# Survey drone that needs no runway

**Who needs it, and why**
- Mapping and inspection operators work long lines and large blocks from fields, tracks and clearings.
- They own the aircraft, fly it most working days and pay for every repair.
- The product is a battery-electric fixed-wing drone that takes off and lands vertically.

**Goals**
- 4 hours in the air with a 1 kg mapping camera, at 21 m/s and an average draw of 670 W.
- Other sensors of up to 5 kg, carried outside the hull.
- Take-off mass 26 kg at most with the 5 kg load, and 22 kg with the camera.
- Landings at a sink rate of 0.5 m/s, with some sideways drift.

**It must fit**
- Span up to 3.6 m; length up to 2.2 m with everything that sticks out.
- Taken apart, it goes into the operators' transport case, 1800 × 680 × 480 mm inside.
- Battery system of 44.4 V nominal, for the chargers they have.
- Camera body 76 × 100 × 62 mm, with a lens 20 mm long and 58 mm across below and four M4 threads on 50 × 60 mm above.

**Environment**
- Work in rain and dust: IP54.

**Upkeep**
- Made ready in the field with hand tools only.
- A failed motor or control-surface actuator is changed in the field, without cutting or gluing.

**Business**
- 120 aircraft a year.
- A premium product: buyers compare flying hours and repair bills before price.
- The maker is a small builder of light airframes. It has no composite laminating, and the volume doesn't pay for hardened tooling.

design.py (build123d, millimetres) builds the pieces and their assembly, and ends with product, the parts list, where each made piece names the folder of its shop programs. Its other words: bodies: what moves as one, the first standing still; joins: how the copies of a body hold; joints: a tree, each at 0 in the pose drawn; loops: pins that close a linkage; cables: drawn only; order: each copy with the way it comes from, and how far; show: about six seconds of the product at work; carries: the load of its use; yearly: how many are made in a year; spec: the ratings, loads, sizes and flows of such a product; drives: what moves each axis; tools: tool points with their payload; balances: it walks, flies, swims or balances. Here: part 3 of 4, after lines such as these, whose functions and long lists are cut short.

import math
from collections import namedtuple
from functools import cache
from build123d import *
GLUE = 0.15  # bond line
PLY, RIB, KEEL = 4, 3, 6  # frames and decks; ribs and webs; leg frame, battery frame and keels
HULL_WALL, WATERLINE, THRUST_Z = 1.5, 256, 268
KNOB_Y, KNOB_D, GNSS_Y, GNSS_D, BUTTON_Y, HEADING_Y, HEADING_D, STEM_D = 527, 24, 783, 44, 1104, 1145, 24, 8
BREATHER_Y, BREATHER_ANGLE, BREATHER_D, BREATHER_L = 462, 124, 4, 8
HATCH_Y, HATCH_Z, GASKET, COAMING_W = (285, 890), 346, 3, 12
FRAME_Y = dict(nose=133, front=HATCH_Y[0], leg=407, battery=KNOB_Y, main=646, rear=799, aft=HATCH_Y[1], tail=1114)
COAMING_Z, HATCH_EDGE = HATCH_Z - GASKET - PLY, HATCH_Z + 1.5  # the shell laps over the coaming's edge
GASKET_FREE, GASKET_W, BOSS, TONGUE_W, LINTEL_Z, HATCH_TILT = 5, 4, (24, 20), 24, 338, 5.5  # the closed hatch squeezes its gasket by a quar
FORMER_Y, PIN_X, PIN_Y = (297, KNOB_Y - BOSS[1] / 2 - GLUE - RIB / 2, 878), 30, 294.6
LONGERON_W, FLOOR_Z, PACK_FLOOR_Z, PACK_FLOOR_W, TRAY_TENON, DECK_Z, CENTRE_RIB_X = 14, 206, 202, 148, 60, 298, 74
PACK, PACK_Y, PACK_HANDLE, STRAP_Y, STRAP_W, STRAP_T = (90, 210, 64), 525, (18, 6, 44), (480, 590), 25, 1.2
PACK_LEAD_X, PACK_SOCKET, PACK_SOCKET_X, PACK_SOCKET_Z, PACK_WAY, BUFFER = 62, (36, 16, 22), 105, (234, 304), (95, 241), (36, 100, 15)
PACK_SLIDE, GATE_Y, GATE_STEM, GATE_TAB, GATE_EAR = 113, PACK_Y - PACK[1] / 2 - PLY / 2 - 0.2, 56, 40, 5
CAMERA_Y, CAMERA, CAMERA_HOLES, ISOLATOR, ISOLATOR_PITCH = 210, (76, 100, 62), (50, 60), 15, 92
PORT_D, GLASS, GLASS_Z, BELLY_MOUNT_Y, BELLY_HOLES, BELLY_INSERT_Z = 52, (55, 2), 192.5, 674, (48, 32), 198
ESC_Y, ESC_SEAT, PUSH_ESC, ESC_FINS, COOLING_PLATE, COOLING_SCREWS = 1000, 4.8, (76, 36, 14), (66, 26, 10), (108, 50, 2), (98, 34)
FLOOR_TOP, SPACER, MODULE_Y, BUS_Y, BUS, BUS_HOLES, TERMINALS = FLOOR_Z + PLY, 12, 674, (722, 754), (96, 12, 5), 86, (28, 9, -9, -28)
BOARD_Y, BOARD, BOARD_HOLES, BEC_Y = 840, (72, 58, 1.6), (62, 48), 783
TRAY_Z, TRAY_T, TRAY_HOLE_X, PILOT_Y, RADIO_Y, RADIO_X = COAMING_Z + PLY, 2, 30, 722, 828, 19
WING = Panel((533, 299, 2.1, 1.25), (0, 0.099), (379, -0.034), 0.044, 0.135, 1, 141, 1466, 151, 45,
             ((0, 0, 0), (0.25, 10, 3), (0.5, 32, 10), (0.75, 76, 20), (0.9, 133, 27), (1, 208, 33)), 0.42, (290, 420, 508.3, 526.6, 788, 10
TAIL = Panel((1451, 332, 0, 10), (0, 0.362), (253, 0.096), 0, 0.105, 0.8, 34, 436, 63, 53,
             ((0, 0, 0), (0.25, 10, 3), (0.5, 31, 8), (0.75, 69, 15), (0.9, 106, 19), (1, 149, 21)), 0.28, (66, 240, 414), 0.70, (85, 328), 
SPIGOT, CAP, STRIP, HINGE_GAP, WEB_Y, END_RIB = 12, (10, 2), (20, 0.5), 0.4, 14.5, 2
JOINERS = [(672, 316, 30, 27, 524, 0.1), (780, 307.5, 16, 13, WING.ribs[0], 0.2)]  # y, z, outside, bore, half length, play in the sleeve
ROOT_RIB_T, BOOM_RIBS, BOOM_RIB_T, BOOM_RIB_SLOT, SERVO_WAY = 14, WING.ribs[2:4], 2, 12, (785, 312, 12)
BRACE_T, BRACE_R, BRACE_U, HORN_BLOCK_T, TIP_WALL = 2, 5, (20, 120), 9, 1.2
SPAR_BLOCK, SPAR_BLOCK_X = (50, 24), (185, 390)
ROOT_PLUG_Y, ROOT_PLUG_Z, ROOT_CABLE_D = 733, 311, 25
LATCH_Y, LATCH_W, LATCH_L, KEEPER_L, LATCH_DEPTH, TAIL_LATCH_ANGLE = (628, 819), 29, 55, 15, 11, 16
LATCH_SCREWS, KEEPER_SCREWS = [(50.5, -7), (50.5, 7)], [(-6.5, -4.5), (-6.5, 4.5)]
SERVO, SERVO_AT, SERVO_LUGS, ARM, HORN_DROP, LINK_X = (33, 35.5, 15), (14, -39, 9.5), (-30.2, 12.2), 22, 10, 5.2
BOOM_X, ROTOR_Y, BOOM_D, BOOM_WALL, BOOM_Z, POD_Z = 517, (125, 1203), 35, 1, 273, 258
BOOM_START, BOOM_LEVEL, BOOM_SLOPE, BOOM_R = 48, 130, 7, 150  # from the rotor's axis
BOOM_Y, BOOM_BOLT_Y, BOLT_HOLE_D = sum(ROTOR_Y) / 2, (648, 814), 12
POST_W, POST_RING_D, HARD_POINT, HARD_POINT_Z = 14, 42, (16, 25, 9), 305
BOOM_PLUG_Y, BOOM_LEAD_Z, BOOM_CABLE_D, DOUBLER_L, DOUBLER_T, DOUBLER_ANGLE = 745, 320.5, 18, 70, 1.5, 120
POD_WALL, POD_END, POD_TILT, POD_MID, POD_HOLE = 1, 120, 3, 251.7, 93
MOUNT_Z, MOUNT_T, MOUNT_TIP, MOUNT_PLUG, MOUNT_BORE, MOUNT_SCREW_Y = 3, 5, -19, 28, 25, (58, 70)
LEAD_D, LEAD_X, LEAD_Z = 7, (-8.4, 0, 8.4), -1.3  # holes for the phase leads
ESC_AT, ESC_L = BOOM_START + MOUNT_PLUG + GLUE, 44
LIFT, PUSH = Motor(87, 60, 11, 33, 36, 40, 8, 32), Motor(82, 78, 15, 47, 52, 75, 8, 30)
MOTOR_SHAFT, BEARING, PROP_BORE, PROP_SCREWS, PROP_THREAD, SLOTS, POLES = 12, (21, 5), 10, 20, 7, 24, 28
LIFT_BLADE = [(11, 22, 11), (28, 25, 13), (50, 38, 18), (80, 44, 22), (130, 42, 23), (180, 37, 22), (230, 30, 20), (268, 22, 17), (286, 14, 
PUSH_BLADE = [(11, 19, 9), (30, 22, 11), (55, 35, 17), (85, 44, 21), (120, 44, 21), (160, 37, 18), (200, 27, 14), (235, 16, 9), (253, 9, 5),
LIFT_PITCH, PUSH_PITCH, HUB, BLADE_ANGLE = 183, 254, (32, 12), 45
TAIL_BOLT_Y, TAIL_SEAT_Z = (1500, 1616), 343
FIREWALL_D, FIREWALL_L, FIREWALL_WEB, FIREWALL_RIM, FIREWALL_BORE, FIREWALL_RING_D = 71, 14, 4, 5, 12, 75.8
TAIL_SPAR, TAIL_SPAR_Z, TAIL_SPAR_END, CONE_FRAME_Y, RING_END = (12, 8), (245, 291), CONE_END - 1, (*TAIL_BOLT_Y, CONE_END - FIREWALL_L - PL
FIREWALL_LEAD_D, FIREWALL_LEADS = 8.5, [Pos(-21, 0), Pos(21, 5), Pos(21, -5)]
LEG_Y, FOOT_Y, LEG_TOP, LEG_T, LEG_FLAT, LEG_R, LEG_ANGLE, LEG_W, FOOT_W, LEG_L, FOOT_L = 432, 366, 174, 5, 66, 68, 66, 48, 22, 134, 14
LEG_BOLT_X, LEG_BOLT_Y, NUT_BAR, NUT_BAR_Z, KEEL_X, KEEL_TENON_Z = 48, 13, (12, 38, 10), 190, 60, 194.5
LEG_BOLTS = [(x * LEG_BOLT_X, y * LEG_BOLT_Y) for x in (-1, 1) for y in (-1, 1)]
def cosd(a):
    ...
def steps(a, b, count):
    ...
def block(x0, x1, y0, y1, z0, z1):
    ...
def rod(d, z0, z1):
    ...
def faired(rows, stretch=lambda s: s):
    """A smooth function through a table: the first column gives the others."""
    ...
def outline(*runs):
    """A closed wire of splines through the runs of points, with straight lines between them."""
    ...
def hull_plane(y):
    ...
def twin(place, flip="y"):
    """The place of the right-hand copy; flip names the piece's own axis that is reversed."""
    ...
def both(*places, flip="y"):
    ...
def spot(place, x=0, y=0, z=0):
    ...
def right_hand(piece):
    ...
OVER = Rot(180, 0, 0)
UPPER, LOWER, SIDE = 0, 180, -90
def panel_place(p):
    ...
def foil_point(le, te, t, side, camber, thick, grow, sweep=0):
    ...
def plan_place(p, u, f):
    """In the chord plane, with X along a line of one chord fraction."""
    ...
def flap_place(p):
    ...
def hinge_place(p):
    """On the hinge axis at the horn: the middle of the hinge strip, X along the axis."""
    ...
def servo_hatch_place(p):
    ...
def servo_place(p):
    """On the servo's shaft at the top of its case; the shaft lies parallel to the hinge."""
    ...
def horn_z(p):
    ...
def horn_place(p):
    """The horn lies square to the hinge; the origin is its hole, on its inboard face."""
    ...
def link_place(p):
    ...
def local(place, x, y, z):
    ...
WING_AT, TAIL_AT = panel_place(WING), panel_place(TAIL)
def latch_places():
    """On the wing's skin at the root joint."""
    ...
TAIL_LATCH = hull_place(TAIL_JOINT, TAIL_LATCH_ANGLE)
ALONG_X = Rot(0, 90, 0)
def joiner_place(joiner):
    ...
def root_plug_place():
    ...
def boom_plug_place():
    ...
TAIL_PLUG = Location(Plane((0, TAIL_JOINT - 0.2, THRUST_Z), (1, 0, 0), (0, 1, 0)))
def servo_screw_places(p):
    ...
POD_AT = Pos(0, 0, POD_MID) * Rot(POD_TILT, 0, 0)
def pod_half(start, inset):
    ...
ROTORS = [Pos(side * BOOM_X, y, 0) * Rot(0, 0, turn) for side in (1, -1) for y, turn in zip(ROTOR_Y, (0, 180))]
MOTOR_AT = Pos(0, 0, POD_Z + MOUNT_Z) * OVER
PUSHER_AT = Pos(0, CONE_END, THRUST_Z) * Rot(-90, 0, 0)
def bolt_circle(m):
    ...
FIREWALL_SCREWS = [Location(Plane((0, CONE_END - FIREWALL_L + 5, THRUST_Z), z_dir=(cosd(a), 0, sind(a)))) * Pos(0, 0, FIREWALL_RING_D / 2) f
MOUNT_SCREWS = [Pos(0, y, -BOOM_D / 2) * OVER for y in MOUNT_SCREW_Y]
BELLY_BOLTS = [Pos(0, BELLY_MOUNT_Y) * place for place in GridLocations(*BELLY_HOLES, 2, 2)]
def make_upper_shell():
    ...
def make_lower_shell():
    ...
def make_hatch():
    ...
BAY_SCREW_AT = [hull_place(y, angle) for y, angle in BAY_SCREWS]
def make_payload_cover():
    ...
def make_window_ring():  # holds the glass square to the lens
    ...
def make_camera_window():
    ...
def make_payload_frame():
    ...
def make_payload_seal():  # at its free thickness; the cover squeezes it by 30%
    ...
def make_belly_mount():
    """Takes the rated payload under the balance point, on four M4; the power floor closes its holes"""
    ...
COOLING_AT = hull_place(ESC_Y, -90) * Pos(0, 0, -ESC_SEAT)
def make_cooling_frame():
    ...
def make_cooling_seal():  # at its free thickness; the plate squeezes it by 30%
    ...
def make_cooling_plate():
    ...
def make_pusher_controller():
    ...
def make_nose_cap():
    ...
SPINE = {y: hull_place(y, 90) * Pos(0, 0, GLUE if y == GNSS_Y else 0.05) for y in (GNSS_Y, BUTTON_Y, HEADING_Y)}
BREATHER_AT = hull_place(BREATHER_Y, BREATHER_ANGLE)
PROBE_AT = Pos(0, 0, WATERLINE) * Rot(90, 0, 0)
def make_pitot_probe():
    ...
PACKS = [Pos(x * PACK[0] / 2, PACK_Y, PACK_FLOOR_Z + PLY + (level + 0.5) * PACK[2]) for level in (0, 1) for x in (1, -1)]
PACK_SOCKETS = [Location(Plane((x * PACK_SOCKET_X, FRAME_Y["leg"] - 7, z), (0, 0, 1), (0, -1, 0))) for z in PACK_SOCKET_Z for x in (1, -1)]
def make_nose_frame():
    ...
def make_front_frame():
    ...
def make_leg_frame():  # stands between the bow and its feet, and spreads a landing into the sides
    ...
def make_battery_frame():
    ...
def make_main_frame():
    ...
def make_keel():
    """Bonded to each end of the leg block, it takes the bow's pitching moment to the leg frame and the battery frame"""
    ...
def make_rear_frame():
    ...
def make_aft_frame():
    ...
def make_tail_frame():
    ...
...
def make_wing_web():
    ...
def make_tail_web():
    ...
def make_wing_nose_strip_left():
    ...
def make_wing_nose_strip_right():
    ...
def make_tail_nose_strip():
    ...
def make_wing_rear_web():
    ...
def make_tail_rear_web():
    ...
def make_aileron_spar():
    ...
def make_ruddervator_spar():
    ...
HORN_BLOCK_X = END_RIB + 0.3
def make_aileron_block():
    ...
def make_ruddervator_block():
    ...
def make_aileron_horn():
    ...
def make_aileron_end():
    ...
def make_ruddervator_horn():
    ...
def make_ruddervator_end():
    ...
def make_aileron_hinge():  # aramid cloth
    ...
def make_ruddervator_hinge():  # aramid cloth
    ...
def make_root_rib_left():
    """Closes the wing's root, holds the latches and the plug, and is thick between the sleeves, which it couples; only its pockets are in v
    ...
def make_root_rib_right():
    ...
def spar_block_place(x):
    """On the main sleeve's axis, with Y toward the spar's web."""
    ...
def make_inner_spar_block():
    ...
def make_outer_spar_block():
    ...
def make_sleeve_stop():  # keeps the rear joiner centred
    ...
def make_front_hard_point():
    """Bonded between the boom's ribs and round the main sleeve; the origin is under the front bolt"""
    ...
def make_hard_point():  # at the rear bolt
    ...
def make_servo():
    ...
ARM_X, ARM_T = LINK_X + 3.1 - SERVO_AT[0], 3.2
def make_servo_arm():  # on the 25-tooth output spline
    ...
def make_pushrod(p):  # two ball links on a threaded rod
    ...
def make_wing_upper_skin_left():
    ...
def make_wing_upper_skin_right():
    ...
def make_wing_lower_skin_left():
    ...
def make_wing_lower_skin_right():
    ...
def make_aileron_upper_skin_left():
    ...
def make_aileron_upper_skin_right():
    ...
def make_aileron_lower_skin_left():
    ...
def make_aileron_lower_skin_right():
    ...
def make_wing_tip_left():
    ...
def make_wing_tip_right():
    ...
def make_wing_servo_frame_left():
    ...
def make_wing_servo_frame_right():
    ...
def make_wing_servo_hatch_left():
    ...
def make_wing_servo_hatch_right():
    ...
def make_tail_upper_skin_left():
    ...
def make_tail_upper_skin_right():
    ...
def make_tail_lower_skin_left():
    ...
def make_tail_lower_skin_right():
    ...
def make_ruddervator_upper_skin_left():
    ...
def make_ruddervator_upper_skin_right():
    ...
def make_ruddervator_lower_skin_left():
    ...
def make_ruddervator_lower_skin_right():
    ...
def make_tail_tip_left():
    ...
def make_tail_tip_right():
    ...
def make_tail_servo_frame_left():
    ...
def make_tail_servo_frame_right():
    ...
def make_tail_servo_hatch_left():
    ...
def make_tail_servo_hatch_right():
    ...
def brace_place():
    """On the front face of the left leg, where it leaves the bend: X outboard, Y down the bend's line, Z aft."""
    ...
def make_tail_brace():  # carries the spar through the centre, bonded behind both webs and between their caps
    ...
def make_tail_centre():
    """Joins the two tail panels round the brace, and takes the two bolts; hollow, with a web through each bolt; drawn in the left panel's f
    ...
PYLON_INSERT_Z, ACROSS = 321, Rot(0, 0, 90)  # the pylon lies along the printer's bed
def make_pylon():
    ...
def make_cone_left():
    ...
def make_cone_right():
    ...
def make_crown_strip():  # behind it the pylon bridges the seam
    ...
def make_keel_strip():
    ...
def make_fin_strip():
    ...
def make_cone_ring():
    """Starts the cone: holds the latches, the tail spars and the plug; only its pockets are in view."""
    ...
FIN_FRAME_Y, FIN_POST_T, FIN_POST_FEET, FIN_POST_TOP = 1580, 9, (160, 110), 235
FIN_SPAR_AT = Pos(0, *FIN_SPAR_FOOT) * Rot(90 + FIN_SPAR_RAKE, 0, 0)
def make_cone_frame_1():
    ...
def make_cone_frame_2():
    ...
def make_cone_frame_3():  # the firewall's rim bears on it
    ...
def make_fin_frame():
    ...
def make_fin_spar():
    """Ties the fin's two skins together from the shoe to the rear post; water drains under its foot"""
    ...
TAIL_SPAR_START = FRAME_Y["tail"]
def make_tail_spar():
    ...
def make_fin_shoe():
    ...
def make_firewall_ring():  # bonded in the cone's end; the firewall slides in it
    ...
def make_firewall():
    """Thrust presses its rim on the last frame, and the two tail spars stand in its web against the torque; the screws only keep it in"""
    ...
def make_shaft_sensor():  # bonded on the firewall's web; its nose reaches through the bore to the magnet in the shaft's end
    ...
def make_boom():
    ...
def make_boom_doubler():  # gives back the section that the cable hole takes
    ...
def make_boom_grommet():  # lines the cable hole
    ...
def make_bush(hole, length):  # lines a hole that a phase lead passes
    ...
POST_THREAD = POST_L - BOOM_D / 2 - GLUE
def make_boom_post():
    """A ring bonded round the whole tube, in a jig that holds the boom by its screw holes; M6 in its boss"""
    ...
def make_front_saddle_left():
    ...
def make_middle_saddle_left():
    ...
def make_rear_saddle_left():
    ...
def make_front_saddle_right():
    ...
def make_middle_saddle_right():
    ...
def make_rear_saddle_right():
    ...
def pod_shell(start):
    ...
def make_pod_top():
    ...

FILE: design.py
def pod_openings():
    screws = local(POD_AT, 0, sum(MOUNT_SCREW_Y) / 2, POD_Z - BOOM_D / 2 - 5)
    return [("motor opening", Circle(POD_HOLE / 2)), ("way for the mount's screws", Pos(0, screws.Y) * SlotCenterToCenter(MOUNT_SCREW_Y[1] - MOUNT_SCREW_Y[0], 10, 90))]


def make_pod_bottom():
    openings = pod_openings()
    with BuildPart() as shell:
        add(pod_shell(LOWER))
        for _, opening in openings:
            extrude(opening, 50, both=True, mode=Mode.SUBTRACT)
    return shell.part


def make_pod_block():  # carries the pod on the motor mount, so that both come off the boom together
    with BuildPart() as spacer:
        with BuildSketch(Plane.XY.offset(POD_Z + MOUNT_Z + MOUNT_T)):
            RectangleRounded(12, -2 * MOUNT_TIP - 2, 3)
        extrude(amount=20)
        add(POD_AT * pod_half(UPPER, POD_WALL + GLUE), mode=Mode.INTERSECT)
    return spacer.part


MOUNT_PLUG_D, MOUNT_FACE, MOUNT_WEB = BOOM_D - 2 * BOOM_WALL - 0.2, BOOM_START - 1.5, 7


def make_motor_mount():
    """A plug that two M4 screws clock and hold in the boom's end, and a plate that the motor hangs under; Y along the boom from the rotor's axis"""
    end = BOOM_START + MOUNT_PLUG
    with BuildPart() as mount:
        with BuildSketch():
            Polygon((0, MOUNT_TIP), (BOOM_D / 2, MOUNT_TIP), (BOOM_D / 2, BOOM_START), (MOUNT_PLUG_D / 2, BOOM_START), (MOUNT_PLUG_D / 2, end - 0.8), (MOUNT_PLUG_D / 2 - 0.8, end),
                    (MOUNT_BORE / 2, end), (MOUNT_BORE / 2, MOUNT_FACE + MOUNT_WEB), (0, MOUNT_FACE + MOUNT_WEB), align=None)
        revolve(axis=Axis.Y)
        add([block(-30, 30, MOUNT_TIP, MOUNT_FACE, *z) for z in ((-30, MOUNT_Z), (MOUNT_Z + MOUNT_T, 30))], mode=Mode.SUBTRACT)
        with Locations(*[place * Pos(0, 0, MOUNT_Z + MOUNT_T) for place in bolt_circle(LIFT)]):
            Hole(2.25, MOUNT_T)
        add([Pos(x, 0) * spar_boss(LEAD_Z, LEAD_D, MOUNT_FACE, end) for x in LEAD_X], mode=Mode.SUBTRACT)
        add([place * rod(4, -7, 0) for place in MOUNT_SCREWS], mode=Mode.SUBTRACT)
    return mount.part


def make_lift_controller():  # bonded to the mount's end; its case lies on thermal paste against the boom, which cools it
    with BuildPart() as case:
        with BuildSketch(Plane.XZ):
            Circle(BOOM_D / 2 - BOOM_WALL - GLUE)
            Rectangle(40, 17, mode=Mode.INTERSECT)
        extrude(amount=-ESC_L)
    return case.part


# ---------------------------------------------------------------- motors and propellers; Z from the mounting face toward the propeller
def stack(m):
    """Where the laminations begin and end."""
    return m.base + 5, m.bell - 4


def bearing_z(m):
    return 2.5, m.bell - 1 - BEARING[1]


def make_motor_base(m):
    with BuildPart() as base:
        add([rod(m.base_d, 0, m.base), rod(BEARING[0] + 5, 0, m.bell - 1)])
        chamfer(base.edges().filter_by(GeomType.CIRCLE).sort_by(SortBy.RADIUS)[-2:], 0.8)
        if m is PUSH:
            add(rod(m.base_d - 6, 8, m.base) - rod(BEARING[0] + 5, 0, m.bell), mode=Mode.SUBTRACT)
            with Locations((0, 0, 9)), PolarLocations(m.base_d / 2, 16):
                Box(12, 9, 7, mode=Mode.SUBTRACT)  # cooling slots
        add([rod(BEARING[0] - 2, 0, m.bell), rod(BEARING[0], 0, bearing_z(m)[0] + BEARING[1]), rod(BEARING[0], bearing_z(m)[1], m.bell)], mode=Mode.SUBTRACT)
        add([place * rod(4, 0, 7) for place in bolt_circle(m)], mode=Mode.SUBTRACT)
    return base.part


def make_motor_winding(m):
    z0, z1 = stack(m)
    outer = m.d / 2 - 3.8
    with BuildPart() as stator:
        with BuildSketch(Plane.XY.offset(z0)):
            Circle(outer)
            Circle(outer - 1.5, mode=Mode.SUBTRACT)
            with PolarLocations(outer, SLOTS, 180 / SLOTS):
                Rectangle(6, 1.6, mode=Mode.SUBTRACT)
            Circle(outer - 13)
            Circle(BEARING[0] / 2 + 2.5, mode=Mode.SUBTRACT)
            with PolarLocations(outer - 7.5, SLOTS):
                Rectangle(14, 3)
        extrude(amount=z1 - z0)
        with Locations((0, 0, (z0 + z1) / 2)), PolarLocations(outer - 7, SLOTS):
            Box(10, 6.4, z1 - z0 + 5)  # coils
    return stator.part


def make_motor_bearing():  # 6801, sealed
    with BuildPart() as bearing:
        add(rod(BEARING[0], 0, BEARING[1]))
        Hole(MOTOR_SHAFT / 2 + 0.025, 2 * BEARING[1])
    return bearing.part


def make_motor_bell(m):
    z0, z1 = stack(m)
    with BuildPart() as bell:
        add(rod(m.d, m.base + 1, m.bell) - rod(m.d - 3, 0, m.bell))
        with Locations((0, 0, (z0 + z1) / 2)), PolarLocations(m.d / 2 - 2.2, POLES):
            Box(2.2, 7, z1 - z0)  # magnets
    return bell.part


def make_motor_cap(m):
    """The bell's spoked end, with the shaft and the propeller's seat."""
    with BuildPart() as cap:
        with BuildSketch(Plane.XY.offset(m.bell)):
            Circle(m.d / 2)
            Circle(m.d / 2 - 5, mode=Mode.SUBTRACT)
            with PolarLocations(m.d / 4, 5):
                Rectangle(m.d / 2 - 4, 8)
        extrude(amount=m.cap - m.bell)
        add([rod(28, m.bell, m.seat), rod(14.5, m.bell - 0.95, m.bell), rod(MOTOR_SHAFT, 0.5, m.bell), rod(PROP_BORE, m.seat, m.seat + m.shaft)])
        add(rod(14.5, 0.5, bearing_z(m)[0] - 0.05))  # retaining collar
        add([Pos(x * PROP_SCREWS / 2, 0) * rod(4, m.seat - PROP_THREAD, m.seat) for x in (-1, 1)], mode=Mode.SUBTRACT)
    return cap.part


@cache
def propeller(rows, pitch):
    """Turns anticlockwise and pulls toward +Z; the hub hangs below z = 0."""
    row = faired(rows)

    def section(r):
        chord, ahead = row(r)
        twist = min(math.degrees(math.atan(pitch / (2 * math.pi * r))), 0.55 * r, pitch / 8)
        thick = 0.07 + 0.33 * max(1 - r / 70, 0) ** 1.5
        top, bottom = ([(r, -v, w) for v, w in (foil_point(-ahead, chord - ahead, t, side, 0.03, thick, 0.15) for t in steps(0, 1, 8))] for side in (1, -1))
        return Pos(0, 0, -HUB[1] / 2 - 1) * Rot(twist, 0, 0) * outline(top[:0:-1] + [(r, top[0][1], 0)] + bottom[1:])
    blade = Solid.make_loft([section(rows[0][0] + (rows[-1][0] - rows[0][0]) * (0.35 * s + 0.65 * (1 - cosd(180 * s)) / 2)) for s in steps(0, 1, 14)])
    with BuildPart() as prop:
        add(rod(HUB[0], -HUB[1], 0))
        with PolarLocations(0, 2):
            add(blade)
        Hole(PROP_BORE / 2 + 0.03, 30)
        with Locations((-PROP_SCREWS / 2, 0), (PROP_SCREWS / 2, 0)):
            Hole(2.1, 30)
    return prop.part


def make_lift_propeller_ccw():
    return propeller(tuple(LIFT_BLADE), LIFT_PITCH)


def make_lift_propeller_cw():
    return right_hand(make_lift_propeller_ccw())


def make_pusher_propeller():
    return right_hand(propeller(tuple(PUSH_BLADE), PUSH_PITCH))


CLAMP_T = 2


def make_propeller_plate():
    with BuildPart() as plate:
        with BuildSketch():
            Circle(HUB[0] / 2)
            Circle(3, mode=Mode.SUBTRACT)
            with Locations((-PROP_SCREWS / 2, 0), (PROP_SCREWS / 2, 0)):
                Circle(2.2, mode=Mode.SUBTRACT)
        extrude(amount=CLAMP_T)
    return plate.part


# ---------------------------------------------------------------- electrics and payload
def case(length, width, height, radius=2):
    with BuildPart() as box:
        with BuildSketch():
            RectangleRounded(length, width, radius)
        extrude(amount=height)
    return box.part


def unit(length, width, height, ports):
    """A bought electronic unit with keyed plugs seated in its sides, at (x, y)."""
    with BuildPart() as box:
        add(case(length, width, height))
        with Locations(*[(x, y, height / 2) for x, y in ports]):
            Box(6, 6, 5)
    return box.part


def make_pack():
    wide, proud, high = PACK_HANDLE
    with BuildPart() as pack:
        Box(PACK[0] - 0.1, *PACK[1:])
        fillet(pack.edges().filter_by(Axis.Y), 3)
        with BuildSketch(Plane.YZ):
            with Locations((-PACK[1] / 2, 0)):
                RectangleRounded(2 * proud, high, 4)
                RectangleRounded(2 * (proud - STRAP_T), high - 2 * STRAP_T, 4 - STRAP_T, mode=Mode.SUBTRACT)
        extrude(amount=wide / 2, both=True)  # webbing handle, lying flat
    return pack.part


def make_strap():
    """Under the tray and round both layers of packs."""
    left = [(PACK_FLOOR_W / 2 + 1, -PLY), (PACK[0], 0), (PACK[0], 2 * PACK[2])]
    with BuildSketch() as load:
        Polygon(*left, *[(-x, z) for x, z in reversed(left)], align=None)
        fillet(load.vertices(), 3)
    with BuildPart() as strap:
        with BuildSketch(Plane.XZ):
            add(load.sketch)
            offset(amount=STRAP_T)
            add(load.sketch, mode=Mode.SUBTRACT)
        extrude(amount=STRAP_W / 2, both=True)
    return strap.part


def make_bus_bar():
    with BuildPart() as bar:
        with BuildSketch():
            RectangleRounded(*BUS[:2], 3)
            with Locations((-BUS_HOLES / 2, 0), (BUS_HOLES / 2, 0)):
                Circle(1.7, mode=Mode.SUBTRACT)
            with Locations(*[(x, 0) for x in TERMINALS]):
                Circle(2.5, mode=Mode.SUBTRACT)  # M5
        extrude(amount=BUS[2])
    return bar.part


LUG_Y, LUG_H, LUG_T = 11, 14, 2


def make_lug(bore):
    with BuildPart() as lug:
        with BuildSketch():
            with Locations((0, LUG_Y / 2)):
                SlotCenterToCenter(LUG_Y, 10, 90)
            Circle(2.65, mode=Mode.SUBTRACT)
        extrude(amount=LUG_T)
        add(Pos(0, LUG_Y) * (rod(bore + 2, LUG_T, LUG_H) - rod(bore, 3, LUG_H)))
    return lug.part


def make_spacer():
    with BuildPart() as spacer:
        add(rod(7, 0, SPACER))
        Hole(1.6, 2 * SPACER)
    return spacer.part


def make_regulator_board():
    with BuildPart() as board:
        with BuildSketch():
            RectangleRounded(*BOARD[:2], 3)
            with GridLocations(*BOARD_HOLES, 2, 2):
                Circle(1.6, mode=Mode.SUBTRACT)
        extrude(amount=BOARD[2])
    return board.part


def make_avionics_tray():
    y0, y1 = JOINERS[0][0] - 10, RADIO_Y + RADIO[1] / 2
    with BuildPart() as tray:
        with BuildSketch():
            with Locations((0, (y0 + y1) / 2)):
                RectangleRounded(2 * TRAY_HOLE_X + 16, y1 - y0, 6)
            with Locations(*TRAY_SCREWS):
                Circle(1.7, mode=Mode.SUBTRACT)
            with Locations((0, JOINERS[1][0] + 16)):
                SlotOverall(60, 10, mode=Mode.SUBTRACT)  # cable way
        extrude(amount=TRAY_T)
    return tray.part


PILOT, PILOT_PORTS, PAD_T, RADIO = (44, 80, 15), (698, 712, ROOT_PLUG_Y, 746, 756), 3, (30, 44, 11)
MODULE, BEC, AIRSPEED, AIRSPEED_Y, DIPOLE, DIPOLE_Z = (92, 40, 18), (60, 22, 13), (26, 22, 14), 152, (9, 90, 1), 170
# The compass stands high in the nose, clear of the motor leads and the camera. The autopilot's own lies over the bus bars, and is switched off
COMPASS, COMPASS_Y, COMPASS_Z, COMPASS_LEAD_X = (32, 32, 10), FRAME_Y["front"] - PLY / 2, 355, -37


def make_autopilot_pad():
    return case(PILOT[0] - 4, PILOT[1] - 4, PAD_T, 4)


def make_autopilot():
    return unit(*PILOT, [(x * (PILOT[0] / 2 - 1), y - PILOT_Y) for x in (-1, 1) for y in PILOT_PORTS] + [(x, PILOT[1] / 2 - 1) for x in (-15, 15)])


def make_radio():
    return unit(*RADIO, [(-4, 1 - RADIO[1] / 2), (6, 1 - RADIO[1] / 2), (0, RADIO[1] / 2 - 1)])


def make_rtk_receiver():
    return unit(*RADIO, [(4, 1 - RADIO[1] / 2), (0, RADIO[1] / 2 - 1)])


def antenna(d, high):
    with BuildPart() as puck:
        add(rod(d, 0, high))
        fillet(puck.edges().sort_by(Axis.Z)[-1], 1.5)
        add(rod(STEM_D, -10, 0))
    return puck.part


def make_gnss_antenna():
    return antenna(GNSS_D, 5)


def make_heading_antenna():
    return antenna(HEADING_D, 4)


def make_arming_button():
    return antenna(STEM_D + 2, 1.6)


def make_breather():
    with BuildPart() as stud:
        add(rod(BREATHER_D, -5, BREATHER_L))
        fillet(stud.edges().sort_by(Axis.Z)[-1], 1)
    return stud.part


def make_camera():
    with BuildPart() as camera:
        add(Pos(0, 0, -CAMERA[2]) * case(*CAMERA, 6))
        add(rod(58, -CAMERA[2] - 20, -CAMERA[2]))  # lens
        add(rod(48, -CAMERA[2] - 20, -CAMERA[2] - 17), mode=Mode.SUBTRACT)
        with GridLocations(*CAMERA_HOLES, 2, 2):
            Hole(2, 8)
    return camera.part


def make_payload_plate():
    with BuildPart() as plate:
        with BuildSketch():
            RectangleRounded(ISOLATOR_PITCH + 16, ISOLATOR_PITCH + 16, 8)
            RectangleRounded(30, 70, 8, mode=Mode.SUBTRACT)
            for pitch in ((ISOLATOR_PITCH, ISOLATOR_PITCH), CAMERA_HOLES):
                with GridLocations(*pitch, 2, 2):
                    Circle(2.25, mode=Mode.SUBTRACT)
        extrude(amount=2)
    return plate.part


def make_isolator():
    with BuildPart() as bobbin:
        add(rod(15, -ISOLATOR, 0))
        add([rod(4, -6.5, 0), rod(4, -ISOLATOR, 6.5 - ISOLATOR)], mode=Mode.SUBTRACT)
    return bobbin.part


# ---------------------------------------------------------------- standard parts
def screw(d, length, head_d, head_h, key, domed=False):
    with BuildPart() as bolt:
        add(rod(head_d, 0, head_h))
        fillet(bolt.edges().sort_by(Axis.Z)[-1], head_h * (0.7 if domed else 0.1))
        add(rod(d, -length, 0))
        chamfer(bolt.edges().sort_by(Axis.Z)[0], 0.12 * d)
        with BuildSketch(Plane.XY.offset(head_h)):
            RegularPolygon(key / 2, 6, major_radius=False)
        extrude(amount=-0.55 * head_h, mode=Mode.SUBTRACT)
    return bolt.part


def cap_screw(d, length):  # ISO 4762
    return screw(d, length, {3: 5.5, 4: 7, 5: 8.5, 6: 10}[d], d, {3: 2.5, 4: 3, 5: 4, 6: 5}[d])


def button_screw(d, length):  # ISO 7380
    return screw(d, length, 1.9 * d, 0.55 * d, {3: 2, 4: 2.5, 5: 3}[d], True)


def tapping_screw(d, length):
    with BuildPart() as bolt:
        with BuildSketch(Plane.XZ):
            Polygon((0, -length), (0.1 * d, -length), (d / 2, 0.8 * d - length), (d / 2, 0), (0.95 * d, 0), (0.95 * d, 0.48 * d), (0.62 * d, 0.83 * d), (0, 0.83 * d), align=None)
        revolve(axis=Axis.Z)
        with Locations(Pos(0, 0, 0.83 * d), Pos(0, 0, 0.83 * d) * Rot(0, 0, 90)):
            Box(d, 0.2 * d, 0.9 * d, mode=Mode.SUBTRACT)
    return bolt.part


def insert(d, length):
    with BuildPart() as bush:
        add(rod(d + 1, -length, 0))
        Hole(d / 2, length)
    return bush.part


def make_drive_in_nut():  # its ribs, 4.6 across, cut into the plywood and aren't drawn
    with BuildPart() as nut:
        add([rod(4.08, 0, PLY), rod(9, -0.8, 0)])
        Hole(1.5, 2 * PLY)
    return nut.part


def lock_nut(d, flats, hexagon, high):  # ISO 10511
    with BuildPart() as nut:
        with BuildSketch():
            RegularPolygon(flats / 2, 6, major_radius=False)
        extrude(amount=hexagon)
        add(rod(0.92 * flats, 0, high))
        Hole(d / 2, 2 * high)
    return nut.part


def dowel(d, length):  # ISO 2338
    with BuildPart() as pin:
        add(rod(d, 0, length))
        chamfer(pin.edges().filter_by(GeomType.CIRCLE), 0.4)
    return pin.part


# ---------------------------------------------------------------- places
PANELS = {"Wing": (WING, WING_AT, "Aileron"), "Tail": (TAIL, TAIL_AT, "Ruddervator")}
XZ, INBOARD = Location(Plane.XZ), Rot(0, -90, 0)
LATCHES = both(*[WING_AT * place for place in latch_places()]) + both(TAIL_LATCH)
CONNECTORS = both(WING_AT * root_plug_place(), flip="x") + both(boom_plug_place(), flip="x") + [TAIL_PLUG]
MOTORS = [place * MOTOR_AT for place in ROTORS]
PROP_SEATS = [Pos(place.position + (0, 0, POD_Z + MOUNT_Z - LIFT.seat)) * Rot(0, 0, way * BLADE_ANGLE) for place, way in zip(ROTORS, (1, -1, -1, 1))]
BELLS = [seat * Pos(0, 0, LIFT.seat) * OVER for seat in PROP_SEATS]
PUSHER_BELL = PUSHER_AT  # with the blades parked level
PUSHER_SEAT = PUSHER_BELL * Pos(0, 0, PUSH.seat) * OVER
BOOM_BOLTS = both(*[Pos(BOOM_X, y, HARD_POINT_Z) for y in BOOM_BOLT_Y], flip="x")
BUS_BARS = [Pos(0, y, FLOOR_TOP + SPACER) * Rot(0, 0, turn) for y, turn in zip(BUS_Y, (180, 0))]  # the lugs of the two poles point away from each other
LUGS = [bar * Pos(x, 0, BUS[2]) for bar in BUS_BARS for x in TERMINALS]
FEED_LUGS = LUGS[2::len(TERMINALS)]
PLATE_Z, TRAY_TOP = DECK_Z - ISOLATOR - 2, TRAY_Z + TRAY_T


def on_panels(place, flip="y"):
    """Left wing, right wing, left tail, right tail."""
    return [found for p, at, _ in PANELS.values() for found in both(*[at * one for one in place(p)], flip=flip)]


def at_rib(at, u):
    return both(at * Location(Plane.YZ.offset(u)), flip="z")


def at_hinge_web(p, y):
    return both(panel_place(p) * flap_place(p) * Pos(0, y) * XZ, flip="z")


def at_horn(p):
    return both(panel_place(p) * horn_place(p) * Pos(END_RIB / 2, 0, -horn_z(p)) * Location(Plane.YZ), flip="z")


def at_flap_end(p):
    return both(panel_place(p) * flap_place(p) * Location(Plane.YZ.offset(p.flap[1] - END_RIB / 2)), flip="z")


def at_horn_block(p):
    return both(panel_place(p) * flap_place(p) * Location(Plane.YZ.offset(HORN_BLOCK_X + HORN_BLOCK_T / 2)), flip="z")


if __name__ == "__main__":
    right = lambda place: twin(place, "x")
    aileron_at, ruddervator_at = WING_AT * flap_place(WING), TAIL_AT * flap_place(TAIL)
    wing_hatch_at, tail_hatch_at = WING_AT * servo_hatch_place(WING), TAIL_AT * servo_hatch_place(TAIL)
    copies = lambda places, piece: [place * piece for place in places]
    main, rear = JOINERS
    sleeve_at = lambda j: both(Pos((WING.root + 0.5 + sleeve_end(j)) / 2, 0, 0) * joiner_place(j))
    assembly = Compound(children=[
        Location() * make_lower_shell(),  # Lower shell
        Location() * make_upper_shell(),  # Upper shell
        Location() * make_nose_cap(),  # Nose cap
        PROBE_AT * make_pitot_probe(),  # Pitot probe
        hull_plane(FRAME_Y["nose"]) * make_nose_frame(),  # Nose frame
        hull_plane(FRAME_Y["front"]) * make_front_frame(),  # Front frame
        hull_plane(FRAME_Y["leg"]) * make_leg_frame(),  # Leg frame
        hull_plane(FRAME_Y["battery"]) * make_battery_frame(),  # Battery frame
        hull_plane(FRAME_Y["main"]) * make_main_frame(),  # Main frame
        hull_plane(FRAME_Y["rear"]) * make_rear_frame(),  # Rear frame
        hull_plane(FRAME_Y["aft"]) * make_aft_frame(),  # Aft frame
        hull_plane(FRAME_Y["tail"]) * make_tail_frame(),  # Tail frame
        *copies(both(Pos(0, 0, WATERLINE), flip="z"), make_longeron()),  # Longeron
        Pos(0, 0, DECK_Z) * make_nose_deck(),  # Nose deck
        *copies(at_rib(Location(), KEEL_X), make_keel()),  # Keel
        Pos(0, 0, PACK_FLOOR_Z) * make_battery_tray(),  # Battery tray
        Pos(0, 0, FLOOR_Z) * make_power_floor(),  # Power floor
        *copies(at_rib(Location(), CENTRE_RIB_X), make_centre_rib()),  # Centre rib
        Pos(0, 0, COAMING_Z) * make_coaming(),  # Coaming
        Pos(0, KNOB_Y, TRAY_Z) * make_knob_block(),  # Knob block
        Pos(0, KNOB_Y, TRAY_Z + KNOB_BLOCK_H) * insert(6, 10),  # Knob insert
        Location() * make_tail_collar(),  # Tail collar
        joiner_place(main) * make_centre_sleeve(main),  # Main centre sleeve
        joiner_place(rear) * make_centre_sleeve(rear),  # Rear centre sleeve
        joiner_place(main) * make_joiner(main),  # Main joiner
        joiner_place(rear) * make_joiner(rear),  # Rear joiner
        WING_AT * ASLANT.inverse() * make_root_fairing_left(),  # Root fairing left
        right(WING_AT) * ASLANT.inverse() * make_root_fairing_right(),  # Root fairing right
        Location() * make_hatch(),  # Hatch
        Pos(0, 0, HATCH_Z) * make_hatch_frame(),  # Hatch frame
        Pos(0, 0, HATCH_Z - (GASKET + GASKET_FREE) / 2) * make_hatch_gasket(),  # Hatch gasket
        Location() * make_hatch_tongue(),  # Hatch tongue
        Location() * make_knob_boss(),  # Knob boss
        Pos(0, KNOB_Y, KNOB_Z) * make_knob_seal(),  # Knob seal
        hull_plane(FORMER_Y[0]) * make_front_former(),  # Front former
        hull_plane(FORMER_Y[1]) * make_middle_former(),  # Middle former
        hull_plane(FORMER_Y[2]) * make_rear_former(),  # Rear former
        *copies([place * Pos(0, 0, HATCH_Z + RIB - 12) for place in HATCH_PINS], dowel(4, 12)),  # Hatch pin
        Pos(0, KNOB_Y, KNOB_Z) * make_hatch_knob(),  # Hatch knob
        SPINE[GNSS_Y] * make_gnss_antenna(),  # GNSS antenna
        BREATHER_AT * make_breather(),  # Breather
        SPINE[HEADING_Y] * make_heading_antenna(),  # Heading antenna
        SPINE[BUTTON_Y] * make_arming_button(),  # Arming button
        Pos(0, LEG_Y, 0) * make_leg_bow(),  # Leg bow
        *copies(both(FOOT_AT), make_foot()),  # Foot
        Location() * make_leg_saddle(),  # Leg saddle
        Location() * make_leg_block(),  # Leg block
        *copies([Pos(x * LEG_BOLT_X, LEG_Y, NUT_BAR_Z) for x in (-1, 1)], make_nut_bar()),  # Nut bar
        *copies([Pos(x, LEG_Y + y, LEG_TOP - LEG_T) * OVER for x, y in LEG_BOLTS], button_screw(5, 30)),  # Leg bolt
        Location() * make_payload_frame(),  # Payload frame
        Location() * make_payload_seal(),  # Payload seal
        Location() * make_payload_cover(),  # Payload cover
        Location() * make_window_ring(),  # Window ring
        Pos(0, CAMERA_Y, GLASS_Z) * make_camera_window(),  # Camera window
        *copies([place * Pos(0, 0, 0.03) for place in BAY_SCREW_AT], tapping_screw(2.9, 9.5)),  # Cover screw
        Location() * make_belly_mount(),  # Belly mount
        *copies([place * Pos(0, 0, BELLY_INSERT_Z) for place in BELLY_BOLTS], insert(4, 8)),  # Belly insert
        COOLING_AT * make_cooling_frame(),  # Cooling frame
        COOLING_AT * make_cooling_seal(),  # Cooling seal
        COOLING_AT * make_cooling_plate(),  # Cooling plate
        COOLING_AT * make_pusher_controller(),  # Pusher controller
        *copies([COOLING_AT * place * Pos(0, 0, COOLING_PLATE[2]) for place in GridLocations(*COOLING_SCREWS, 2, 2)], tapping_screw(2.9, 9.5)),  # Cooling screw
        *copies([place * Pos(0, 0, DECK_Z) for place in ISOLATORS], make_isolator()),  # Isolator
        *copies([place * Pos(0, 0, DECK_Z + PLY) for place in ISOLATORS], button_screw(4, 10)),  # Deck screw
        Pos(0, CAMERA_Y, PLATE_Z) * make_payload_plate(),  # Payload plate
        Pos(0, CAMERA_Y, PLATE_Z) * make_camera(),  # Camera
        *copies([place * Pos(0, 0, PLATE_Z) * OVER for place in ISOLATORS] + [Pos(0, CAMERA_Y, PLATE_Z + 2) * place for place in GridLocations(*CAMERA_HOLES, 2, 2)], button_screw(4, 8)),  # Payload screw
        Pos(0, AIRSPEED_Y, DECK_Z + PLY) * case(*AIRSPEED),  # Airspeed sensor
        Pos(0, COMPASS_Y, COMPASS_Z) * XZ * case(*COMPASS),  # Compass
        *copies(PACKS, make_pack()),  # Battery pack
        Pos(0, FRAME_Y["main"] - PLY / 2, PACK_FLOOR_Z + PLY + PACK[2]) * XZ * case(*BUFFER),  # Pack buffer
        *copies([Pos(0, y, PACK_FLOOR_Z + PLY) for y in STRAP_Y], make_strap()),  # Long strap
        hull_plane(GATE_Y) * make_pack_gate(),  # Pack gate
        *copies(PACK_SOCKETS, make_socket(PACK_SOCKET, -0.01)),  # Pack socket
        *copies(PACK_SOCKETS, make_plug(PACK_SOCKET)),  # Pack plug
        Pos(0, MODULE_Y, FLOOR_TOP) * case(*MODULE),  # Power module
        Pos(0, BEC_Y, FLOOR_TOP) * case(*BEC),  # Servo regulator
        *copies([place * Pos(0, 0, FLOOR_Z) for place in FLOOR_POSTS] + [place * Pos(0, 0, COAMING_Z) for place in TRAY_SCREWS], make_drive_in_nut()),  # Drive-in nut
        *copies([place * Pos(0, 0, FLOOR_TOP) for place in FLOOR_POSTS], make_spacer()),  # Spacer
        *copies(BUS_BARS, make_bus_bar()),  # Bus bar
        Pos(0, sum(BUS_Y) / 2, FLOOR_TOP) * XZ * make_bus_barrier(),  # Bus barrier
        Pos(0, BOARD_Y, FLOOR_TOP + SPACER) * make_regulator_board(),  # Regulator board
        *copies([place * Pos(0, 0, FLOOR_TOP + SPACER + (BUS if k < 4 else BOARD)[2]) for k, place in enumerate(FLOOR_POSTS)], cap_screw(3, 20)),  # Spacer screw
        *copies([place for k, place in enumerate(LUGS) if k % len(TERMINALS) != 2], make_lug(6.6)),  # Cable lug
        *copies(FEED_LUGS, make_lug(8.6)),  # Feed lug
        *copies([place * Pos(0, 0, LUG_T) for place in LUGS], button_screw(5, 8)),  # Terminal screw
        Pos(0, 0, TRAY_Z) * make_avionics_tray(),  # Avionics tray
        *copies([place * Pos(0, 0, TRAY_TOP) for place in TRAY_SCREWS], button_screw(3, 6)),  # Tray screw
        Pos(0, PILOT_Y, TRAY_TOP) * make_autopilot_pad(),  # Autopilot pad
        Pos(0, PILOT_Y, TRAY_TOP + PAD_T) * make_autopilot(),  # Autopilot
        Pos(RADIO_X, RADIO_Y, TRAY_TOP) * make_radio(),  # Radio
        Pos(-RADIO_X, RADIO_Y, TRAY_TOP) * make_rtk_receiver(),  # RTK receiver
        *copies(CONNECTORS, make_socket()),  # Socket
        *copies(CONNECTORS, make_plug()),  # Plug
        *copies(LATCHES, make_draw_latch()),  # Draw latch
        *copies(LATCHES, make_latch_keeper()),  # Latch keeper
        *copies([place * Pos(x, y, 1.2 - LATCH_DEPTH) for place in LATCHES for x, y in LATCH_SCREWS + KEEPER_SCREWS], tapping_screw(2.9, 9.5)),  # Latch screw
        WING_AT * make_wing_upper_skin_left(),  # Wing upper skin left
        WING_AT * make_wing_lower_skin_left(),  # Wing lower skin left
        right(WING_AT) * make_wing_upper_skin_right(),  # Wing upper skin right
        right(WING_AT) * make_wing_lower_skin_right(),  # Wing lower skin right
        WING_AT * make_wing_tip_left(),  # Wing tip left
        right(WING_AT) * make_wing_tip_right(),  # Wing tip right
        WING_AT * make_wing_nose_strip_left(),  # Wing nose strip left
        right(WING_AT) * make_wing_nose_strip_right(),  # Wing nose strip right
        WING_AT * make_root_rib_left(),  # Root rib left
        right(WING_AT) * make_root_rib_right(),  # Root rib right

        *copies(at_rib(WING_AT, WING.ribs[0]), make_wing_rib_1()),  # Wing rib 1
        *copies(at_rib(WING_AT, WING.ribs[1]), make_wing_rib_2()),  # Wing rib 2
        *copies(both(boom_rib_place(BOOM_RIBS[0]), flip="z"), make_wing_rib_3()),  # Wing rib 3
        *copies(both(boom_rib_place(BOOM_RIBS[1]), flip="z"), make_wing_rib_4()),  # Wing rib 4
        *copies(at_rib(WING_AT, WING.ribs[4]), make_wing_rib_5()),  # Wing rib 5
        *copies(at_rib(WING_AT, WING.ribs[5]), make_wing_rib_6()),  # Wing rib 6
        *copies(at_rib(WING_AT, WING.ribs[6]), make_wing_rib_7()),  # Wing rib 7
        *copies(both(WING_AT * plan_place(WING, 0, WING.spar) * XZ, flip="z"), make_wing_web()),  # Wing web
        *copies(both(*[WING_AT * cap_place(WING, side) for side in (-1, 1)]), make_spar_cap(WING)),  # Wing spar cap
        *copies(at_hinge_web(WING, -WEB_Y), make_wing_rear_web()),  # Wing rear web
        *copies(sleeve_at(main), make_wing_sleeve(main)),  # Main wing sleeve
        *copies(sleeve_at(rear), make_wing_sleeve(rear)),  # Rear wing sleeve
        *copies(both(WING_AT * Pos(crossing(rear, rear[4] + RIB)) * Location(Plane.YZ)), make_sleeve_stop()),  # Sleeve stop
        *copies(both(spar_block_place(SPAR_BLOCK_X[0]), flip="z"), make_inner_spar_block()),  # Inner spar block
        *copies(both(spar_block_place(SPAR_BLOCK_X[1]), flip="z"), make_outer_spar_block()),  # Outer spar block
        *copies(BOOM_BOLTS[::2], make_front_hard_point()),  # Front hard point
        *copies(BOOM_BOLTS[1::2], make_hard_point()),  # Hard point
        aileron_at * make_aileron_upper_skin_left(),  # Aileron upper skin left
        aileron_at * make_aileron_lower_skin_left(),  # Aileron lower skin left
        right(aileron_at) * make_aileron_upper_skin_right(),  # Aileron upper skin right
        right(aileron_at) * make_aileron_lower_skin_right(),  # Aileron lower skin right
        *copies(at_hinge_web(WING, WEB_Y), make_aileron_spar()),  # Aileron spar
        *copies(at_horn(WING), make_aileron_horn()),  # Aileron horn
        *copies(at_horn_block(WING), make_aileron_block()),  # Aileron block
        *copies(at_flap_end(WING), make_aileron_end()),  # Aileron end
        *copies(both(WING_AT * hinge_place(WING)), make_aileron_hinge()),  # Aileron hinge
        wing_hatch_at * make_wing_servo_frame_left(),  # Wing servo frame left
        right(wing_hatch_at) * make_wing_servo_frame_right(),  # Wing servo frame right
        wing_hatch_at * make_wing_servo_hatch_left(),  # Wing servo hatch left
        right(wing_hatch_at) * make_wing_servo_hatch_right(),  # Wing servo hatch right
        *copies(both(WING_AT * link_place(WING)), make_pushrod(WING)),  # Aileron pushrod
        TAIL_AT * make_tail_centre(),  # Tail centre
        brace_place() * make_tail_brace(),  # Tail brace
        TAIL_AT * make_tail_upper_skin_left(),  # Tail upper skin left
        TAIL_AT * make_tail_lower_skin_left(),  # Tail lower skin left
        right(TAIL_AT) * make_tail_upper_skin_right(),  # Tail upper skin right
        right(TAIL_AT) * make_tail_lower_skin_right(),  # Tail lower skin right
        TAIL_AT * make_tail_tip_left(),  # Tail tip left
        right(TAIL_AT) * make_tail_tip_right(),  # Tail tip right
        *copies(both(TAIL_AT, flip="z"), make_tail_nose_strip()),  # Tail nose strip
        *copies(at_rib(TAIL_AT, TAIL.ribs[0]), make_tail_rib_1()),  # Tail rib 1
        *copies(at_rib(TAIL_AT, TAIL.ribs[1]), make_tail_rib_2()),  # Tail rib 2
        *copies(at_rib(TAIL_AT, TAIL.ribs[2]), make_tail_rib_3()),  # Tail rib 3
        *copies(both(TAIL_AT * plan_place(TAIL, 0, TAIL.spar) * XZ, flip="z"), make_tail_web()),  # Tail web
        *copies(both(*[TAIL_AT * cap_place(TAIL, side) for side in (-1, 1)]), make_spar_cap(TAIL)),  # Tail spar cap
        *copies(at_hinge_web(TAIL, -WEB_Y), make_tail_rear_web()),  # Tail rear web
        ruddervator_at * make_ruddervator_upper_skin_left(),  # Ruddervator upper skin left
        ruddervator_at * make_ruddervator_lower_skin_left(),  # Ruddervator lower skin left
        right(ruddervator_at) * make_ruddervator_upper_skin_right(),  # Ruddervator upper skin right
        right(ruddervator_at) * make_ruddervator_lower_skin_right(),  # Ruddervator lower skin right
        *copies(at_hinge_web(TAIL, WEB_Y), make_ruddervator_spar()),  # Ruddervator spar
        *copies(at_horn(TAIL), make_ruddervator_horn()),  # Ruddervator horn
        *copies(at_horn_block(TAIL), make_ruddervator_block()),  # Ruddervator block
        *copies(at_flap_end(TAIL), make_ruddervator_end()),  # Ruddervator end
        *copies(both(TAIL_AT * hinge_place(TAIL)), make_ruddervator_hinge()),  # Ruddervator hinge
        tail_hatch_at * make_tail_servo_frame_left(),  # Tail servo frame left
        right(tail_hatch_at) * make_tail_servo_frame_right(),  # Tail servo frame right
        tail_hatch_at * make_tail_servo_hatch_left(),  # Tail servo hatch left
        right(tail_hatch_at) * make_tail_servo_hatch_right(),  # Tail servo hatch right
        *copies(both(TAIL_AT * link_place(TAIL)), make_pushrod(TAIL)),  # Ruddervator pushrod
        *copies(on_panels(lambda p: [servo_place(p)], "z"), make_servo()),  # Servo
        *copies(on_panels(lambda p: [servo_place(p)]), make_servo_arm()),  # Servo arm
        *copies(on_panels(lambda p: [servo_place(p) * Pos(6, y, 0) * INBOARD for y in SERVO_LUGS]), tapping_screw(2.2, 9.5)),  # Servo screw
        *copies(on_panels(servo_screw_places), tapping_screw(2.2, 9.5)),  # Hatch screw
        *copies(on_panels(lambda p: [servo_place(p) * Pos(ARM_X - 6.2, 0, -ARM) * INBOARD]), cap_screw(3, 16)),  # Arm screw
        *copies(on_panels(lambda p: [servo_place(p) * Pos(ARM_X + ARM_T, 0, -ARM) * ALONG_X]), lock_nut(3, 5.5, 2.4, 4)),  # Arm nut
        *copies(on_panels(lambda p: [horn_place(p) * INBOARD]), cap_screw(3, 16)),  # Horn screw
        *copies(on_panels(lambda p: [horn_place(p) * Pos(LINK_X + 3.1, 0, 0) * ALONG_X]), lock_nut(3, 5.5, 2.4, 4)),  # Horn nut
        *copies([Pos(0, y, TAIL_SEAT_Z - 2) for y in TAIL_BOLT_Y], button_screw(5, 25)),  # Tail bolt
        ACROSS.inverse() * make_pylon(),  # Pylon
        *copies([Pos(0, y, PYLON_INSERT_Z) for y in TAIL_BOLT_Y], insert(5, 7)),  # Pylon insert
        Location() * make_cone_left(),  # Cone left
        Location() * make_cone_right(),  # Cone right
        Location() * make_cone_ring(),  # Cone ring
        Location() * make_crown_strip(),  # Crown strip
        Location() * make_keel_strip(),  # Keel strip
        Location() * make_fin_strip(),  # Fin strip
        hull_plane(CONE_FRAME_Y[0]) * make_cone_frame_1(),  # Cone frame 1
        hull_plane(CONE_FRAME_Y[1]) * make_cone_frame_2(),  # Cone frame 2
        hull_plane(CONE_FRAME_Y[2]) * make_cone_frame_3(),  # Cone frame 3
        hull_plane(FIN_FRAME_Y) * make_fin_frame(),  # Fin frame
        FIN_SPAR_AT * make_fin_spar(),  # Fin spar
        *copies([Pos(0, (TAIL_SPAR_START + TAIL_SPAR_END) / 2, z) * XZ for z in TAIL_SPAR_Z], make_tail_spar()),  # Tail spar
        Location() * make_fin_shoe(),  # Fin shoe
        Pos(0, CONE_FRAME_Y[1] - FIN_POST_T / 2, DIPOLE_Z) * XZ * case(*DIPOLE),  # Radio antenna
        PUSHER_AT * make_firewall_ring(),  # Firewall ring
        PUSHER_AT * make_firewall(),  # Firewall
        PUSHER_AT * Pos(0, 0, -FIREWALL_WEB) * make_shaft_sensor(),  # Shaft sensor
        *copies([PUSHER_AT * place * Pos(0, 0, -FIREWALL_WEB) for place in FIREWALL_LEADS], make_bush(FIREWALL_LEAD_D, FIREWALL_WEB - 0.1)),  # Firewall bush
        *copies(FIREWALL_SCREWS, button_screw(3, 8)),  # Firewall screw
        PUSHER_AT * make_motor_base(PUSH),  # Pusher base
        PUSHER_AT * make_motor_winding(PUSH),  # Pusher winding
        *copies([PUSHER_AT * Pos(0, 0, z) for z in bearing_z(PUSH)], make_motor_bearing()),  # Pusher bearing
        PUSHER_BELL * make_motor_bell(PUSH),  # Pusher bell
        PUSHER_BELL * make_motor_cap(PUSH),  # Pusher cap
        PUSHER_SEAT * make_pusher_propeller(),  # Pusher propeller
        *copies([place * bolt * Pos(0, 0, -MOUNT_T) * OVER for place in MOTORS for bolt in bolt_circle(LIFT)] + [PUSHER_AT * bolt * Pos(0, 0, -FIREWALL_WEB) * OVER for bolt in bolt_circle(PUSH)], cap_screw(4, 10)),  # Motor screw
        *copies([Pos(x * BOOM_X, BOOM_Y, 0) for x in (1, -1)], make_boom()),  # Boom
        *copies([Pos(x * BOOM_X, BOOM_PLUG_Y, BOOM_Z) for x in (1, -1)], make_boom_doubler()),  # Boom doubler
        *copies([Pos(x * BOOM_X, BOOM_PLUG_Y, BOOM_Z) for x in (1, -1)], make_boom_grommet()),  # Boom grommet
        *copies(BOOM_BOLTS, make_boom_post()),  # Boom post
        *copies([place * Pos(0, 0, HARD_POINT[2]) for place in BOOM_BOLTS], cap_screw(6, 20)),  # Boom bolt
        Location() * make_front_saddle_left(),  # Front saddle left
        Location() * make_middle_saddle_left(),  # Middle saddle left
        Location() * make_rear_saddle_left(),  # Rear saddle left
        Location() * make_front_saddle_right(),  # Front saddle right
        Location() * make_middle_saddle_right(),  # Middle saddle right
        Location() * make_rear_saddle_right(),  # Rear saddle right
        *copies([place * Pos(0, ESC_AT, POD_Z) for place in ROTORS], make_lift_controller()),  # Lift controller
        *copies([place * Pos(0, 0, POD_Z) for place in ROTORS], make_motor_mount()),  # Motor mount
        *copies([place * Pos(0, 0, POD_Z) * screw_at for place in ROTORS for screw_at in MOUNT_SCREWS], button_screw(4, 6)),  # Mount screw
        *copies(ROTORS, make_pod_block()),  # Pod block
        *copies([place * Pos(x, MOUNT_FACE, POD_Z + LEAD_Z) * Rot(-90, 0, 0) for place in ROTORS for x in LEAD_X], make_bush(LEAD_D, MOUNT_WEB + 1)),  # Mount bush
        *copies([place * POD_AT for place in ROTORS], make_pod_top()),  # Pod top
        *copies([place * POD_AT for place in ROTORS], make_pod_bottom()),  # Pod bottom
        *copies(MOTORS, make_motor_base(LIFT)),  # Lift base
        *copies(MOTORS, make_motor_winding(LIFT)),  # Lift winding
        *copies([place * Pos(0, 0, z) for place in MOTORS for z in bearing_z(LIFT)], make_motor_bearing()),  # Lift bearing
        *copies(BELLS, make_motor_bell(LIFT)),  # Lift bell
        *copies(BELLS, make_motor_cap(LIFT)),  # Lift cap
        *copies(PROP_SEATS[1:3], make_lift_propeller_ccw()),  # Propeller CCW
        *copies(PROP_SEATS[::3], make_lift_propeller_cw()),  # Propeller CW
        *copies([seat * Pos(0, 0, -HUB[1] - CLAMP_T) for seat in [*PROP_SEATS, PUSHER_SEAT]], make_propeller_plate()),  # Propeller plate
        *copies([seat * Pos(x * PROP_SCREWS / 2, 0, -HUB[1] - CLAMP_T) * OVER for seat in [*PROP_SEATS, PUSHER_SEAT] for x in (-1, 1)], cap_screw(4, 20)),  # Propeller screw
    ])


# ---------------------------------------------------------------- the product
SIDES = ((1, "left"), (2, "right"))
GREY, CARBON, PLYWOOD = "#8a817b paint", "#202022 plastic", "plywood"
pieces, joins, order, cables = {}, [], [], []


def made(material, finish, *names, **more):
    for name in names:
        for full in ([name.replace("*", hand) for _, hand in SIDES] if "*" in name else [name]):
            pieces[full] = {"folder": full.lower().replace(" ", "_"), "material": material, "finish": finish, **more}


def bought(name, what, material=None, finish=None, grams=None, **more):
    pieces[name] = {"bought": what, **({"material": material, "finish": finish, "grams": grams} if material else {}), **more}


def tapped(d, pitch, places, depth, male=False):
    return [{"male": male, "d": d, "pitch": pitch, "from": list(spot(place)), "to": list(spot(place, z=depth))} for place in places]


made("ABS", GREY, "Lower shell", "Upper shell", "Hatch", "Payload cover", "Cone *", "Pod top", "Pod bottom",
     *[f"{part} {skin} skin *" for part in ("Wing", "Tail", "Aileron", "Ruddervator") for skin in ("upper", "lower")])
made("ASA", GREY, "Nose cap", "Tail collar", "Root fairing *", "Wing tip *", "Tail tip *", "Tail centre", "Pylon", "Fin shoe", "Front saddle *", "Middle saddle *", "Rear saddle *",
     "Wing servo hatch *", "Tail servo hatch *", "Leg saddle", "Foot")
made("ASA", "black plastic", "Root rib *", "Wing servo frame *", "Tail servo frame *", "Cone ring", "Payload frame", "Leg block", "Knob block",
     "Knob boss", "Hatch tongue", "Inner spar block", "Outer spar block", "Window ring", "Belly mount", "Cooling frame", "Pod block")
made(PLYWOOD, PLYWOOD, *[f"{name.title()} frame" for name in FRAME_Y], "Longeron", "Nose deck", "Battery tray", "Power floor", "Centre rib", "Coaming", "Hatch frame",
     "Front former", "Middle former", "Rear former", *[f"Cone frame {k}" for k in (1, 2, 3)], "Sleeve stop", "Avionics tray", "Pack gate", "Keel", "Bus barrier", "Aileron block", "Ruddervator block",
     *[f"{name} rib {k + 1}" for name, (p, *_) in PANELS.items() for k, u in enumerate(p.ribs) if u not in BOOM_RIBS], "Wing web", "Tail web", "Wing rear web", "Tail rear web", "Aileron spar", "Ruddervator spar")
made(PLYWOOD, GREY, "Aileron end", "Ruddervator end")
made("fabric", "#c8a63c fabric", "Aileron hinge", "Ruddervator hinge", flexible=True)
made("foam", "black foam", "Hatch gasket", "Autopilot pad")
ALLOY, SPRING_ALLOY = "aluminium 6061-T6", "aluminium 7075-T6"
made(SPRING_ALLOY, GREY, "Leg bow")
made(ALLOY, GREY, "Boom", "Aileron horn", "Ruddervator horn")
made(ALLOY, GREY, "Hatch knob", threads=tapped(6, 1, [Pos(0, 0, -KNOB_L)], KNOB_THREAD, True))
made(ALLOY, "aluminium", "Wing rib 3", "Wing rib 4", "Front hard point", "Hard point", "Boom doubler", "Tail brace", "Firewall ring", "Payload plate", "Cooling plate")
made(ALLOY, "aluminium", "Motor mount", threads=tapped(4, 0.7, [place * Pos(0, 0, (MOUNT_PLUG_D - BOOM_D) / 2) for place in MOUNT_SCREWS], (MOUNT_BORE - MOUNT_PLUG_D) / 2))
made(ALLOY, "aluminium", "Nut bar", threads=tapped(5, 0.8, NUT_BAR_HOLES, -NUT_BAR[2]))
made(ALLOY, "black anodised aluminium", "Propeller plate")
made(ALLOY, "aluminium", "Boom post", threads=tapped(6, 1, [Pos()], -POST_THREAD))
made(ALLOY, "aluminium", "Firewall", threads=tapped(3, 0.5, [PUSHER_AT.inverse() * place * Pos(0, 0, (FIREWALL_D - FIREWALL_RING_D) / 2) for place in FIREWALL_SCREWS], -FIREWALL_RIM))
made("copper", "tin", "Bus bar", threads=tapped(5, 0.8, [Pos(x, 0) for x in TERMINALS], BUS[2]))
made("FR4", "green", "Regulator board")
made(PLYWOOD, PLYWOOD, "Fin frame", "Fin spar")

# Machine screws without a lock nut go in with medium threadlocker, or with a nylon patch near plastics; neither is drawn
for name, what in {"Knob insert": "INSERT M6x10", "Belly insert": "INSERT M4x8", "Pylon insert": "INSERT M5x7", "Hatch pin": "ISO2338 4x12",
                   "Leg bolt": "ISO7380 M5x30", "Tail bolt": "ISO7380 M5x25", "Terminal screw": "ISO7380 M5x8", "Deck screw": "ISO7380 M4x10", "Payload screw": "ISO7380 M4x8",
                   "Tray screw": "ISO7380 M3x6", "Firewall screw": "ISO7380 M3x8", "Mount screw": "ISO7380 M4x6", "Spacer screw": "ISO4762 M3x20", "Arm screw": "ISO4762 M3x16", "Horn screw": "ISO4762 M3x16",
                   "Motor screw": "ISO4762 M4x10", "Propeller screw": "ISO4762 M4x20", "Boom bolt": "ISO4762 M6x20", "Horn nut": "ISO10511 M3", "Arm nut": "ISO10511 M3",
                   "Cover screw": "TAPPING 2.9x9.5", "Cooling screw": "TAPPING 2.9x9.5", "Latch screw": "TAPPING 2.9x9.5", "Servo screw": "TAPPING 2.2x9.5", "Hatch screw": "TAPPING 2.2x9.5"}.items():
    bought(name, what)
for name, size, grams in (("Main joiner", "30 x 27 x 1049", 218), ("Rear joiner", "16 x 13 x 581", 61), ("Main centre sleeve", "32 x 30.1 x 278", 40), ("Rear centre sleeve", "18 x 16.2 x 278", 21),
                          ("Main wing sleeve", "32 x 30.1 x 383, fibres at 45 degrees", 55), ("Rear wing sleeve", "18 x 16.2 x 149", 11), ("Tail spar", "12 x 8 x 601", 59)):
    bought(name, f"roll-wrapped carbon tube {size}", "carbon fibre", CARBON, grams)
bought("Wing spar cap", "pultruded carbon strip 10 x 2 x 1295", "carbon fibre", CARBON, 40)
bought("Tail spar cap", "pultruded carbon strip 10 x 2 x 372", "carbon fibre", CARBON, 12)
made("ABS", "black plastic", "Wing nose strip *", "Tail nose strip", "Crown strip", "Keel strip", "Fin strip")
for kind, m, what, cap, grams in (("Lift", LIFT, "IP54 outrunner motor, stator 80 x 13, 190 KV, 12S, 80 A 3550 W peak", "black anodised aluminium", (55, 235, 6, 85, 50)),
                                  ("Pusher", PUSH, "IP54 outrunner motor, stator 75 x 23, 200 KV, 12S, 85 A 3700 W peak, with sensor magnet in the shaft's end", "aluminium", (95, 330, 6, 130, 90))):
    ends = tapped(4, 0.7, [Pos(x * PROP_SCREWS / 2, 0, m.seat) for x in (-1, 1)], -PROP_THREAD)
    bought(f"{kind} base", what, "aluminium", cap, grams[0], threads=tapped(4, 0.7, bolt_circle(m), 7))
    bought(f"{kind} winding", what, "copper", "copper", grams[1])
    bought(f"{kind} bearing", what, "steel", "steel", grams[2])
    bought(f"{kind} bell", what, "steel", "black paint", grams[3])
    bought(f"{kind} cap", what, "aluminium", cap, grams[4], threads=ends)
bought("Propeller CCW", "carbon propeller 23 x 7.2 in, CCW", "carbon fibre", "#2b2a2a plastic", 75)
bought("Propeller CW", "carbon propeller 23 x 7.2 in, CW", "carbon fibre", "#2b2a2a plastic", 75)
bought("Pusher propeller", "carbon pusher propeller 20.5 x 10 in", "carbon fibre", "#2b2a2a plastic", 75)
bought("Lift controller", "potted in-tube ESC 6-14S 80 A, 100 A peak", "aluminium", "black anodised aluminium", 55)
bought("Pusher controller", "potted ESC 6-14S 120 A with brake, blade parking by shaft sensor, and finned heat sink", "aluminium", "black anodised aluminium", 110)
bought("Shaft sensor", "magnetic angle sensor 20 x 7, 5 V, potted to IP54", "PA6", "black plastic", 4)
SERVO_NAME = "IP54 digital servo 15 mm, 7.4 V 2.5 A, 2.4 N m, steel gears"
bought("Servo", SERVO_NAME, "aluminium", "black anodised aluminium", 42)
